I'd like us to add a wing divider to the range, for metalworkers, joiners and leatherworkers. They set it against a rule, scribe circles, and walk it along a line to step off equal distances. Joiners and leatherworkers often want a pencil line instead of a scratch, so it has to hold an ordinary pencil too, without giving up either steel point. That means round or hexagonal pencils, 7 to 8 mm across at their widest, including new full-length ones of about 175 mm. Plan on 6,000 a year.

It should set anywhere from zero, with the points touching, up to at least 200 mm between the points. Closed and without its pencil it has to go into a 250 mm tool roll, and it should weigh under 250 g because people hold it in one hand. The legs must stay where you leave them while the other hand reaches for the lock. Once it's locked finger-tight, say 0.3 N·m, a sideways push of 15 N on a point mustn't make the setting slip. No tools for any of this. The points have to scratch mild steel day after day and stay sharp. It'll live on benches and in aprons, indoors, with sweaty hands and a wipe of oil now and then.

We'd make it ourselves. We're a small machine shop with a light press. We have no forge, and I'd accept one modest press tool for this job, no more.

---

## What the use asks of the legs

A span of 200 mm sets the leg length. The span is twice the leg times the sine of half the angle.

- With 150 mm legs, 200 mm needs 84°. Each point then leans 42° and skates.
- With 200 mm legs it needs 60°, a lean of 30°.
- With 240 mm legs it needs 49°, but a head of 8.5 mm radius leaves 1.5 mm of the tool roll, and the legs bend about 1.7 times as far.

I take 200 mm from pivot to point. The closed legs are 208.5 mm long.

The load case is 15 N sideways at a point, or 15 × 0.2 = 3 N·m about the pivot. The unlocked hinge has a lighter job. The pencil leg with its fittings is about 0.1 kg, centred some 0.1 m out, so the drag must exceed 0.1 × 9.81 × 0.1 ≈ 0.1 N·m.

## A hinge that drags evenly

| Hinge | Result |
|---|---|
| Half lap, two leaves of 4 mm | One rubbing face between the leaves and another under an end of the rivet, and the legs pull on the rivet from opposite sides of the middle plane |
| Fork and tongue, three leaves | Two rubbing faces, symmetrical about the middle plane, and the rivet's ends can stay still on the cheeks |

I choose the fork. Its slot is 2.7 mm and its cheeks are 2.65 mm each. The tongue is 2.66 mm, and setting the rivet springs the cheeks on to it. At a friction of 0.15 and a radius of 5 mm, the drag needs only 0.1 / (2 × 0.15 × 0.005) ≈ 67 N of clamping.

The points must close before anything else touches. The inner faces therefore stand back 0.2 mm on each leg, and the slanted seam of the joint has a 0.3 mm gap. The seam's inner corner has a radius of 1.1 mm, which fills the corner by only 0.11 mm.

## Carrying the lock across the legs

| Wing | Result |
|---|---|
| Straight slotted link on a rivet | Closed, it sticks out about 64 mm from the middle line |
| Arc fixed rigidly to one leg | No play at its root, but the slot must be centred on the pivot within its side clearance of 0.2 mm |
| Arc that swivels on a rivet | Sticks out 34 mm and finds its own position |

The swivelling arc wins. It has a 60 mm radius, is 15 mm wide and 2 mm thick, with a 4.4 mm slot. The rivet sits 63 mm from the pivot and the lock screw 57 mm. The slot's far end stops the legs at 67°, a span of 222 mm. At the closed end the slot stays clear of the screw, so the points can meet.

At 15 N the wing carries most when fully open, where its line of pull passes 47 mm from the pivot: 15 × 200 / 47 = 64 N. An M4 screw at 0.3 N·m, with 0.15 friction in thread and collar, gives 0.3 / 0.00092 ≈ 325 N. Friction on both faces of the wing then holds 2 × 0.15 × 325 ≈ 97 N.

## Keeping both steel points and a pencil

A socket in place of one point would give up that point. A ring machined in one piece with the leg would need plate more than 12 mm thick for a leg of 8 mm. I braze a separate tube to the pencil leg's outer face instead, 12 mm outside with an 8.2 mm bore. A round tube touches a flat face only along a line, so it lies in a trough 0.8 mm deep. A second thumb screw presses the pencil against the wall on the leg's side.

The tube's centre is 42 mm from the point. That leaves 33 mm below it for the sharpened end of the pencil, and 13 mm between the tube and the last 20 mm of the leg, which is hardened.

A full-length pencil runs up under the wing. If the tube lay along the legs' middle plane, a pencil 7 mm across would have 0.5 mm to spare there, but one that measures 8 mm, corners included, would brush the wing until it had been sharpened down to about 135 mm. Such a pencil can also lean in the bore by 0.1 mm in 9 mm, or 1.1 mm at the wing's near edge, 95 mm above the tube's middle. The tube and its trough therefore tilt by 1°, upper end towards the back of the leg. That takes the pencil 95 × tan 1° ≈ 1.7 mm away from the wing there and leaves 1.7 − 1.1 = 0.6 mm.

A 7 mm pencil has 0.5 + 1.7 = 2.2 mm, but a looser fit. To reach the wing it would have to sit 0.2 mm off the middle at each end of the bore. The wall slopes by about 0.35 there, more than the friction of painted wood on steel, about 0.25, so the screw slides a round pencil straight. A hexagonal one with a corner against the wall meets a slope of less than 0.1 and could stay crooked. It must go in with a flat towards the leg: two corners then rest where the wall slopes by about 0.47, and it slides straight too.

## Leg sections

The upper legs are 8.3 × 8 mm and taper to 5.9 × 6 mm at 166 mm from the pivot. At the tapped hole, the moment is 15 × 143 = 2,145 N·mm on a section modulus of 82 mm³, or 26 MPa. Beyond 166 mm the stress climbs again, and it passes this value within the last 20 mm, which are hardened.

## Materials and making at 6,000 a year

| Piece | Material | Process and what it asks |
|---|---|---|
| Wing leg | Steel C45 | Cut from plate, milled, reamed, point hardened and ground. The fork has a straight floor for a slitting saw |
| Pencil leg | Steel C45 | The same, with the tongue ground to width before the tube goes on |
| Pivot rivet | Soft steel C10C | Turned for the fit of its shank, then upset in place |
| Rear washer | 11SMnPb30 | Turned, drilled, countersunk and parted from bar |
| Wing | S355 strip | Pierced and blanked, hole reamed. The web between hole and slot is 2.3 mm, more than the strip's thickness |
| Wing rivet | C10C | Turned, then upset in place |
| Lock and pencil screws | 11SMnPb30 | Turned, knurled, threaded, nickel plated against sweat |
| Pencil tube | S235 | Parted from 12 × 2 mm tube, bored to 8.2 mm, cross-drilled and tapped in a jig |

The wing takes the one press tool. The legs need no forging, since their joint, faces and edges are milled in any case. C45 hardens at the point and stays soft enough elsewhere to ream and tap. No piece is bought ready-made; plate, bar, strip and tube come in as stock.

## Order of assembly

1. Harden and grind the points, and grind the tongue.
2. Clamp the tube in its trough and silver braze it by torch, with the hard point standing in water. Polish.
3. Oil the tongue and slide it into the fork.
4. Put the washer behind and the pivot rivet through from the front. Upset the rivet and run the joint in until the drag is even.
5. Lay on the wing, then insert and upset its rivet.
6. Fit the lock screw, then the pencil screw.

## Check against the brief

| Target | Verdict |
|---|---|
| Span 0 to 200 mm | Met: 0 to 222 mm |
| 250 mm tool roll | Met: 213 mm, as the wing's end stands 4 mm past the head |
| Under 250 g | Met: 200 g |
| Legs stay put unlocked | To be tested; the drag is set at the bench |
| No slip at 15 N, locked at 0.3 N·m | Met by calculation: 64 N at worst against 97 N. Friction to be tested |
| No tools in use | Met: two knurled screws |
| Pencils of 7 to 8 mm, full length | Met by calculation: at 8 mm, 0.6 mm to spare under the wing. That allows the brazed tube an error of 0.6 / 95, or about 0.35°, which the brazing clamp has yet to prove it can keep. Thin hexagonal pencils go in with a flat towards the leg |
| Both steel points kept | Met |
| Points stay sharp | To be tested; aim for 48 to 53 HRC |
| Sweaty hands, a wipe of oil now and then | Open: only the screws are plated. The other pieces are bare steel and can rust between wipes, so they need a protective finish, or a sweat test that shows the oil is enough |
| 6,000 a year, no forge, one press tool | Met on forging and tooling. The output isn't shown: the hours for milling, grinding and brazing have to be added up first. The press is to be checked: cutting the wing in one stroke takes about 377 mm of edge × 2 mm × 400 N/mm² ≈ 300 kN, less if the stations cut in turn |

The tube's tilt brings the trough's upper end 0.15 mm nearer the leg's back edge, and its lower end as much nearer the front edge, so the strength of the brazed joint has to be tested.

Other trade-offs and open points:

- The tube's 1.9 mm wall gives the pencil screw 2.7 turns of thread, and about 2.3 with an 8 mm pencil.
- Not slipping is not the same as not moving. The wing rivet's 0.02 mm of play shows as 0.02 × 200 / 47 ≈ 0.09 mm at the points. With the pivot's play I expect about 0.15 mm, and the legs also spring under load.
- The pencil lead stands about 10 mm outside the steel point, so pencil circles start at about that radius. The tube's tilt also sets the lead 0.7 mm towards the front.
- The lock screw's thread runs partly in the wing's slot and will rub there. Before release its 1.2 mm neck must become at least 2.4 mm long, for the wing's 2 mm and the 0.35 mm that the screw rises in the half turn that frees the legs.
- The hinge has no spring washer. A worn joint has to be set again, which the user can't do without tools. An endurance test must show how long the drag stays above 0.1 N·m; if it fades too soon, the hinge needs that washer.

design.py (build123d, millimetres) builds the pieces and their assembly, and ends with product, the parts list, where each made piece names the folder of its shop programs. Its other words: bodies: what moves as one, the first standing still; joins: how the copies of a body hold; joints: a tree, each at 0 in the pose drawn; after: joints that move first; holds_by: the pair that keeps a setting, or hand, or load; stops: copies that meet at the end of a range; followers: pushed along until they touch; order: each copy with the way it comes from, and how far; show: about six seconds of the product at work; stands: false if it is held, hung or bolted down; set: formed after fitting; comes_out: pulls right out; pushed: stays until it is moved on; yearly: how many are made in a year; spec: the ratings, loads, sizes and flows of such a product.

FILE: design.py
from math import acos, atan2, cos, degrees, dist, hypot, pi, radians, sin, tan

from build123d import *


# Legs: the pivot is the origin, the point lies toward -x and the bar on the +y side
LENGTH, WIDTH, THICK = 200, 8.5, 8
RELIEF = 0.2  # the inner faces stand back, so that the points close first
TAPER_X, KNEE_X, POINT_X = -65, -166, -190
KNEE_W, KNEE_T = 6.1, 6
POINT_W, POINT_T = 3.1, 3.3
TIP = 0.2  # the flat that grinding leaves on the point
BEVEL_X, BEVEL_RUN = -78, 3
BEVEL, KNEE_BEVEL, POINT_BEVEL = 1, 0.8, 0.4  # on all four edges, but at the point only on the outer two
SECTIONS = [  # x, inner face, outer face, thickness
    (0, RELIEF, WIDTH, THICK),
    (TAPER_X, RELIEF, WIDTH, THICK),
    (KNEE_X, RELIEF, KNEE_W, KNEE_T),
    (POINT_X, 0, POINT_W, POINT_T),
    (-LENGTH, 0, TIP, TIP),
]
BEVELS = [  # x, inner bevel, outer bevel; below zero it has run out
    (BEVEL_X + BEVEL_RUN, -BEVEL, -BEVEL),
    (BEVEL_X - BEVEL_RUN, BEVEL, BEVEL),
    (KNEE_X, KNEE_BEVEL, KNEE_BEVEL),
    (POINT_X, -POINT_BEVEL, POINT_BEVEL),
    (-LENGTH, -POINT_BEVEL, -TIP / 4),
]

# Box joint
SEAM_X, SEAM_ANGLE, SEAM_GAP = -20.5, 50, 0.3
SEAM_R = 1.1  # the cutter's radius in the corner of the seam, small enough to clear the other leg's shoulder
FORK = 2.7  # its floor slants like the pencil leg's shoulder
TONGUE = FORK - 0.04  # as machined: setting the rivet springs the cheeks on to it
PIVOT_D, PIVOT_PLAY = 5, 0.02  # a turned shank in holes reamed H7
TAIL_D, TAIL_DRAW, SHANK_CHAMFER = 3.5, 0.2, 0.3  # a thin tail is set without swelling the shank, which ends short of the washer
CAP_D, CAP_TOP, CAP_H, CAP_RIM = 13.5, 8.2, 3.5, 1.1
WASHER_BORE, WASHER_SINK = TAIL_D + 0.1, 5.5

# Wing
WING_R, WING_W, WING_T, WING_ARC = 60, 15, 2, 76
SLOT_W = 4.4
SLOT_START = 6
RIVET_AT, LOCK_AT = (-63, 4.5), (-57, 4.3)  # each on its own leg
RIVET_HEAD_D, RIVET_HEAD_H = 4.5, 2.1
WING_HOLE, WING_PLAY = 3.5, 0.02  # reamed H7 on a turned shoulder: the points show this play fourfold when locked
WING_FLOAT = 0.1  # under the rivet's head, for the scatter of the strip
SHOULDER_D, SHOULDER_L = WING_HOLE - WING_PLAY, WING_T + WING_FLOAT
RIVET_HOLE, RIVET_PLAY, RIVET_SINK = 2.5, 0.01, 4  # reamed H7, and filled by the shank as it is set
RIVET_D = RIVET_HOLE - RIVET_PLAY
DOME_R = (RIVET_HEAD_D**2 / 4 + RIVET_HEAD_H**2) / (2 * RIVET_HEAD_H)

# Thumb screws, M4 x 0.7
THREAD, PITCH = 4, 0.7
NECK_D, NECK_L, END_CHAMFER = 3, 1.2, 0.5
KNURL_PITCH, KNURL_DEPTH, HEAD_CHAMFER = 0.75, 0.25, 0.4
LOCK_SCREW = dict(head_d=13.5, head_h=3.5, collar_d=9, collar_h=4.5, shank=9)
PENCIL_SCREW = dict(head_d=11.5, head_h=3.3, collar_d=8, collar_h=2.5, shank=7)
NICKEL = 0.01  # the screws' plating
COLLAR_GAP = 0.01
PENCIL_SCREW_OUT = 3  # from the tube to the collar

# Pencil tube: the bore takes standard round and hexagonal pencils of 7 to 8 mm
TUBE_D, TUBE_BORE, TUBE_L, TUBE_CHAMFER = 12, 8.2, 18, 0.5
TUBE_X = -158
TUBE_TILT = 1  # upper end towards the back, so that a full-length pencil clears the wing
TUBE_WALL = (TUBE_D - TUBE_BORE) / 2
SEAT_DEPTH, SEAT_L = 0.8, TUBE_L - 2 * TUBE_CHAMFER  # a trough in the leg, closed at both ends, locates the tube for brazing
BRAZE = 0.05  # the film between trough and tube
TAPER = degrees(atan2(WIDTH - KNEE_W, TAPER_X - KNEE_X))


def section(x):
    """Inner face, outer face and thickness of a leg at x."""
    a, b = next((a, b) for a, b in zip(SECTIONS, SECTIONS[1:]) if x >= b[0])
    return [u + (v - u) * (x - a[0]) / (b[0] - a[0]) for u, v in zip(a[1:], b[1:])]


def seam(y):
    """Point of the slanted end of a leg's head, y across the leg."""
    return SEAM_X - y / tan(radians(SEAM_ANGLE)), y


def leg_outline(sections=SECTIONS, corner=SEAM_R):
    with BuildSketch() as outline:
        with BuildLine():
            outer = [(x, w) for x, _, w, _ in sections]
            inner = [(x, y) for x, y, _, _ in sections[:1:-1]]
            Polyline(*outer, *inner, seam(RELIEF), seam(-WIDTH), (0, -WIDTH))
            ThreePointArc((0, -WIDTH), (WIDTH, 0), (0, WIDTH))
        make_face()
        fillet(outline.vertices().sort_by_distance((*seam(RELIEF), 0))[0], corner)
    return outline.sketch


def leg_bar():
    """What both legs share: outline, tapers, bevels and the pivot hole."""
    with BuildPart() as bar:
        extrude(leg_outline(), amount=THICK / 2, both=True)
        with BuildSketch(Plane.XZ):
            front = [(2 * WIDTH, THICK / 2)] + [(x, t / 2) for x, _, _, t in SECTIONS[1:]]
            Polygon(*front, *[(x, -z) for x, z in reversed(front)], align=None)
        extrude(amount=2 * WIDTH, both=True, mode=Mode.INTERSECT)
        for edge, way in enumerate((-1, 1)):
            for up in (-1, 1):
                for x, *bevels in BEVELS:
                    y, z = section(x)[edge] - way * bevels[edge], up * section(x)[2] / 2
                    with BuildSketch(Plane.YZ.offset(x)):
                        Polygon((y - way, z + up), (y + 2 * way, z + up), (y + 2 * way, z - 2 * up), align=None)
                loft(ruled=True, mode=Mode.SUBTRACT)
        Hole(PIVOT_D / 2)
    return bar.part


def lap():
    """The room that the other leg's head takes."""
    with BuildSketch() as room:
        with Locations(Location((SEAM_X, 0), SEAM_ANGLE)), Locations((0, SEAM_GAP)):
            Rectangle(8 * WIDTH, 4 * WIDTH, align=(Align.CENTER, Align.MAX))
    return room.sketch


def countersink(hole_d, mouth_d):
    """Depth of a 90 degree countersink."""
    return (mouth_d - hole_d) / 2


def make_wing_leg():
    with BuildPart() as leg:
        add(leg_bar())
        extrude(lap(), amount=FORK / 2, both=True, mode=Mode.SUBTRACT)
        with Locations(-Plane.XY.offset(-THICK / 2)), Locations((RIVET_AT[0], -RIVET_AT[1])):
            CounterSinkHole(RIVET_HOLE / 2, RIVET_SINK / 2, counter_sink_angle=90)
    return leg.part


def seat():
    """The middle of the tube's trough in the pencil leg, with x along its axis and y outward."""
    return Location((TUBE_X, section(TUBE_X)[1], 0), TAPER) * Pos(Y=TUBE_D / 2 - SEAT_DEPTH) * Rot(Y=-TUBE_TILT)


def make_pencil_leg():
    with BuildPart() as leg:
        add(leg_bar())
        for up in (-1, 1):
            extrude(Pos(Z=up * TONGUE / 2) * lap(), amount=THICK, dir=(0, 0, up), mode=Mode.SUBTRACT)
        with Locations(LOCK_AT):
            Hole(THREAD / 2)
        with BuildSketch(Plane(seat())):
            SlotCenterToCenter(SEAT_L, TUBE_D)
            split(bisect_by=Plane.XZ, keep=Keep.BOTTOM)
        revolve(axis=Axis.X.located(seat()), mode=Mode.SUBTRACT)
    return leg.part


def cap_profile():
    """Radius and height of the pivot's cap, from the face that bears on the leg."""
    return [(CAP_D / 2, 0), (CAP_D / 2, CAP_RIM), (CAP_TOP / 2, CAP_H)]


def pivot_shank():
    """Radius and height of the pivot rivet, from the root of its tail to the cap."""
    r, step = (PIVOT_D - PIVOT_PLAY) / 2, TAIL_DRAW - THICK
    return [(TAIL_D / 2, step), (r - SHANK_CHAMFER, step), (r, step + SHANK_CHAMFER), (r, 0)]


def make_pivot_rivet():
    end = -THICK - CAP_H
    with BuildPart() as rivet:
        with BuildSketch(Plane.XZ):
            Polygon((0, end), (WASHER_SINK / 2, end), (TAIL_D / 2, end + countersink(TAIL_D, WASHER_SINK)),
                    *pivot_shank(), *cap_profile(), (0, CAP_H), align=None)
        revolve(axis=Axis.Z)
    return rivet.part


def make_rear_washer():
    r = WASHER_BORE / 2
    with BuildPart() as washer:
        with BuildSketch(Plane.XZ):
            Polygon((r, 0), *cap_profile(), (WASHER_SINK / 2, CAP_H), (r, CAP_H - countersink(WASHER_BORE, WASHER_SINK)), align=None)
        revolve(axis=Axis.Z)
    return washer.part


def make_wing():
    """The centre of the arc is the origin, and its middle lies on +x."""
    with BuildPart() as wing:
        with BuildSketch():
            SlotArc(CenterArc((0, 0), WING_R, -WING_ARC / 2, WING_ARC), WING_W)
            SlotArc(CenterArc((0, 0), WING_R, SLOT_START - WING_ARC / 2, WING_ARC - SLOT_START), SLOT_W, mode=Mode.SUBTRACT)
            with PolarLocations(WING_R, 1, -WING_ARC / 2):
                Circle(WING_HOLE / 2, mode=Mode.SUBTRACT)
        extrude(amount=WING_T)
    return wing.part


def make_wing_rivet():
    """The shoulder seats on the leg at z = 0, and the wing swivels on it without shake."""
    r, top, end = RIVET_D / 2, SHOULDER_L, -THICK
    with BuildPart() as rivet:
        with BuildSketch(Plane.XZ):
            with BuildLine():
                shank = Polyline((0, top + RIVET_HEAD_H), (0, end), (RIVET_SINK / 2, end), (r, end + countersink(RIVET_D, RIVET_SINK)),
                                 (r, 0), (SHOULDER_D / 2, 0), (SHOULDER_D / 2, top), (RIVET_HEAD_D / 2, top))
                RadiusArc(shank @ 1, shank @ 0, -DOME_R)
            make_face()
        revolve(axis=Axis.Z)
    return rivet.part


def thumb_screw(head_d, head_h, collar_d, collar_h, shank):
    """The collar bears at z = 0, and the shank points to -z."""
    with BuildPart() as screw:
        with BuildSketch(Plane.XY.offset(collar_h)):
            Circle(head_d / 2)
        extrude(amount=head_h)
        chamfer(screw.edges().filter_by(GeomType.CIRCLE), HEAD_CHAMFER)
        with BuildSketch(Plane.XY.offset(collar_h)):
            with PolarLocations(head_d / 2, round(pi * head_d / KNURL_PITCH)):
                RegularPolygon(KNURL_DEPTH, 4)
        extrude(amount=head_h, mode=Mode.SUBTRACT)
        with BuildSketch(Plane.XZ):
            r = THREAD / 2
            Polygon((0, -shank), (r - END_CHAMFER, -shank), (r, END_CHAMFER - shank), (r, -NECK_L), (NECK_D / 2, -NECK_L),
                    (NECK_D / 2, 0), (collar_d / 2, 0), (collar_d / 2, collar_h), (0, collar_h), align=None)
        revolve(axis=Axis.Z)
    return screw.part


def make_lock_screw():
    return thumb_screw(**LOCK_SCREW)


def make_pencil_screw():
    return thumb_screw(**PENCIL_SCREW)


def make_pencil_tube():
    """The bore runs along x, and the wall is tapped on +y."""
    with BuildPart() as tube:
        with BuildSketch(Plane.YZ):
            Circle(TUBE_D / 2)
        extrude(amount=TUBE_L / 2, both=True)
        chamfer(tube.edges().filter_by(GeomType.CIRCLE), TUBE_CHAMFER)
        with Locations(Plane.YZ):
            Hole(TUBE_BORE / 2)
        with BuildSketch(Plane.ZX):
            Circle(THREAD / 2)
        extrude(amount=TUBE_D, mode=Mode.SUBTRACT)
    return tube.part


# Places. The lock screw lies nearer the pivot than the rivet, so the wing swivels as the legs open.
MID = THICK / 2 + CAP_H
FRONT = MID + THICK / 2
RIVET, LOCK = (-RIVET_AT[1], RIVET_AT[0]), (LOCK_AT[1], LOCK_AT[0])


def wing_angle():
    """Direction from the centre of the wing's arc to its rivet, with the lock screw in the slot."""
    chord = degrees(atan2(LOCK[1] - RIVET[1], LOCK[0] - RIVET[0]))
    return chord - 180 + degrees(acos(dist(LOCK, RIVET) / 2 / WING_R))


def opening(chord):
    """Angle between the legs at which rivet and lock screw lie that far apart."""
    a, b = hypot(*RIVET), hypot(*LOCK)
    apex = lambda c: degrees(acos((a * a + b * b - c * c) / (2 * a * b)))
    return apex(chord) - apex(dist(LOCK, RIVET))


OPEN = round(opening(2 * WING_R * sin(radians(WING_ARC / 2)) + (SLOT_W - THREAD) / 2), 1)
WING_PLACE = Location((*RIVET, FRONT), wing_angle()) * Pos(-WING_R, 0) * Rot(Z=WING_ARC / 2)
LEGS = Location((0, 0, MID), 90)
PENCIL_LEG_PLACE = LEGS * Rot(X=180)
TUBE_PLACE = PENCIL_LEG_PLACE * seat() * Pos(Y=BRAZE)
PENCIL_SCREW_PLACE = TUBE_PLACE * Location((0, TUBE_D / 2 + PENCIL_SCREW_OUT, 0), (-90, 0, 0))

if __name__ == "__main__":
    assembly = Compound(children=[
        LEGS * make_wing_leg(),  # Wing leg-1
        PENCIL_LEG_PLACE * make_pencil_leg(),  # Pencil leg-1
        Location((0, 0, FRONT)) * make_pivot_rivet(),  # Pivot rivet-1
        Location((0, 0, CAP_H), (180, 0, 0)) * make_rear_washer(),  # Rear washer-1
        WING_PLACE * make_wing(),  # Wing-1
        Location((*RIVET, FRONT)) * make_wing_rivet(),  # Wing rivet-1
        Location((*LOCK, FRONT + WING_T + COLLAR_GAP)) * make_lock_screw(),  # Lock screw-1
        TUBE_PLACE * make_pencil_tube(),  # Pencil tube-1
        PENCIL_SCREW_PLACE * make_pencil_screw(),  # Pencil screw-1
    ])


def thread(male, start, end):
    return [{"male": male, "d": THREAD, "pitch": PITCH, "from": start, "to": end}]


UP, DOWN = [0, 0, 1], [0, 0, -1]
OUTWARD = [cos(radians(TAPER)), -sin(radians(TAPER)), 0]
PER_MM = 360 / PITCH
CLAMP_IN = -PENCIL_SCREW_OUT * PER_MM
SWIVEL = [-319, 10]  # with the lock screw out, the wing swings until it meets the pivot's cap
product = {
    "name": "Wing divider with pencil holder",
    "yearly": 6000,
    "pieces": {
        "Wing leg": {"folder": "wing_leg", "material": "steel C45", "finish": "brushed steel"},
        "Pencil leg": {"folder": "pencil_leg", "material": "steel C45", "finish": "brushed steel",
                       "threads": thread(False, [*LOCK_AT, -THICK / 2], [*LOCK_AT, THICK / 2])},
        "Pivot rivet": {"folder": "pivot_rivet", "material": "cold-heading steel C10C", "finish": "steel", "set": True},
        "Rear washer": {"folder": "rear_washer", "material": "free-cutting steel 11SMnPb30", "finish": "steel"},
        "Wing": {"folder": "wing", "material": "structural steel S355", "finish": "brushed steel"},
        "Wing rivet": {"folder": "wing_rivet", "material": "cold-heading steel C10C", "finish": "steel", "set": True},
        "Lock screw": {"folder": "lock_screw", "material": "free-cutting steel 11SMnPb30", "finish": "nickel",
                       "threads": thread(True, [0, 0, -NECK_L], [0, 0, -LOCK_SCREW["shank"]])},
        "Pencil tube": {"folder": "pencil_tube", "material": "mild steel S235", "finish": "steel",
                        "threads": thread(False, [0, TUBE_BORE / 2, 0], [0, TUBE_D / 2, 0])},
        "Pencil screw": {"folder": "pencil_screw", "material": "free-cutting steel 11SMnPb30", "finish": "nickel",
                         "threads": thread(True, [0, 0, -NECK_L], [0, 0, -PENCIL_SCREW["shank"]])},
    },
    "bodies": {
        "wing leg": ["Wing leg-1", "Pivot rivet-1", "Rear washer-1", "Wing rivet-1"],
        "pencil leg": ["Pencil leg-1", "Pencil tube-1"],
        "wing": ["Wing-1"],
        "lock screw": ["Lock screw-1"],
        "pencil screw": ["Pencil screw-1"],
    },
    "joins": [
        ["Pencil tube-1", "Pencil leg-1", "solder"],  # silver brazed by torch, clamped in its trough, with the hard point standing in water
        ["Pivot rivet-1", "Rear washer-1", "stake"],  # orbitally riveted, then run in with oil until the drag is even
        ["Wing rivet-1", "Wing leg-1", "stake"],  # orbitally riveted
    ],
    "joints": [
        {"name": "open", "type": "hinge", "on": "wing leg", "moves": "pencil leg", "at": [0, 0, MID], "axis": UP,
         "range": [0, OPEN], "after": {"lock": 180}, "holds_by": ["Lock screw-1", "Wing-1"]},  # unlocked, the pivot rivet's drag holds it
        {"name": "swivel", "type": "hinge", "on": "wing leg", "moves": "wing", "at": [*RIVET, FRONT], "axis": UP, "range": SWIVEL},
        {"name": "lock", "type": "screw", "on": "pencil leg", "moves": "lock screw", "at": [*LOCK, FRONT], "axis": UP,
         "pitch": PITCH, "range": [0, LOCK_SCREW["shank"] * PER_MM], "comes_out": True},
        {"name": "pencil clamp", "type": "screw", "on": "pencil leg", "moves": "pencil screw", "at": list(PENCIL_SCREW_PLACE.position),
         "axis": OUTWARD, "pitch": PITCH, "range": [CLAMP_IN, PENCIL_SCREW["shank"] * PER_MM + CLAMP_IN], "comes_out": True},
    ],
    "followers": [{"joint": "swivel", "between": ["Wing-1", "Lock screw-1"], "pushed": True}],
    "stops": [
        {"joint": "open", "at": 0, "between": ["Pencil leg-1", "Wing leg-1"]},
        {"joint": "open", "at": OPEN, "between": ["Lock screw-1", "Wing-1"]},
        {"joint": "lock", "at": 0, "between": ["Lock screw-1", "Wing-1"]},
        {"joint": "pencil clamp", "at": CLAMP_IN, "between": ["Pencil screw-1", "Pencil tube-1"]},
    ],
    "order": [
        {"group": "pencil leg", "steps": [
            {"put": ["Pencil leg-1"]},
            {"put": ["Pencil tube-1"], "from": OUTWARD, "travel": 20}]},
        {"put": ["Wing leg-1"]},
        {"put": ["@pencil leg"], "from": [1, 0, 0], "travel": 30},
        {"put": ["Rear washer-1"], "from": DOWN, "travel": 10},
        {"put": ["Pivot rivet-1"], "from": UP, "travel": 20},
        {"put": ["Wing-1"], "from": UP, "travel": 15},
        {"put": ["Wing rivet-1"], "from": UP, "travel": 20},
        {"put": ["Lock screw-1"], "from": UP, "travel": 15},
        {"put": ["Pencil screw-1"], "from": OUTWARD, "travel": 10},
    ],
    "show": [
        {"move": {"lock": 180}, "seconds": 0.7},
        {"move": {"open": 60}, "seconds": 1.8},
        {"move": {"open": 35}, "seconds": 1},
        {"move": {"lock": 0}, "seconds": 0.7},
        {"move": {"pencil clamp": 540}, "seconds": 0.9},
        {"move": {"pencil clamp": 0}, "seconds": 0.9},
    ],
    "stands": False,
    "spec": {"grams": 200, "loads": [{"joint": "open", "newtons": 15}, {"joint": "lock", "newton_metres": 0.3}, {"joint": "pencil clamp", "newton_metres": 0.2}]},
}
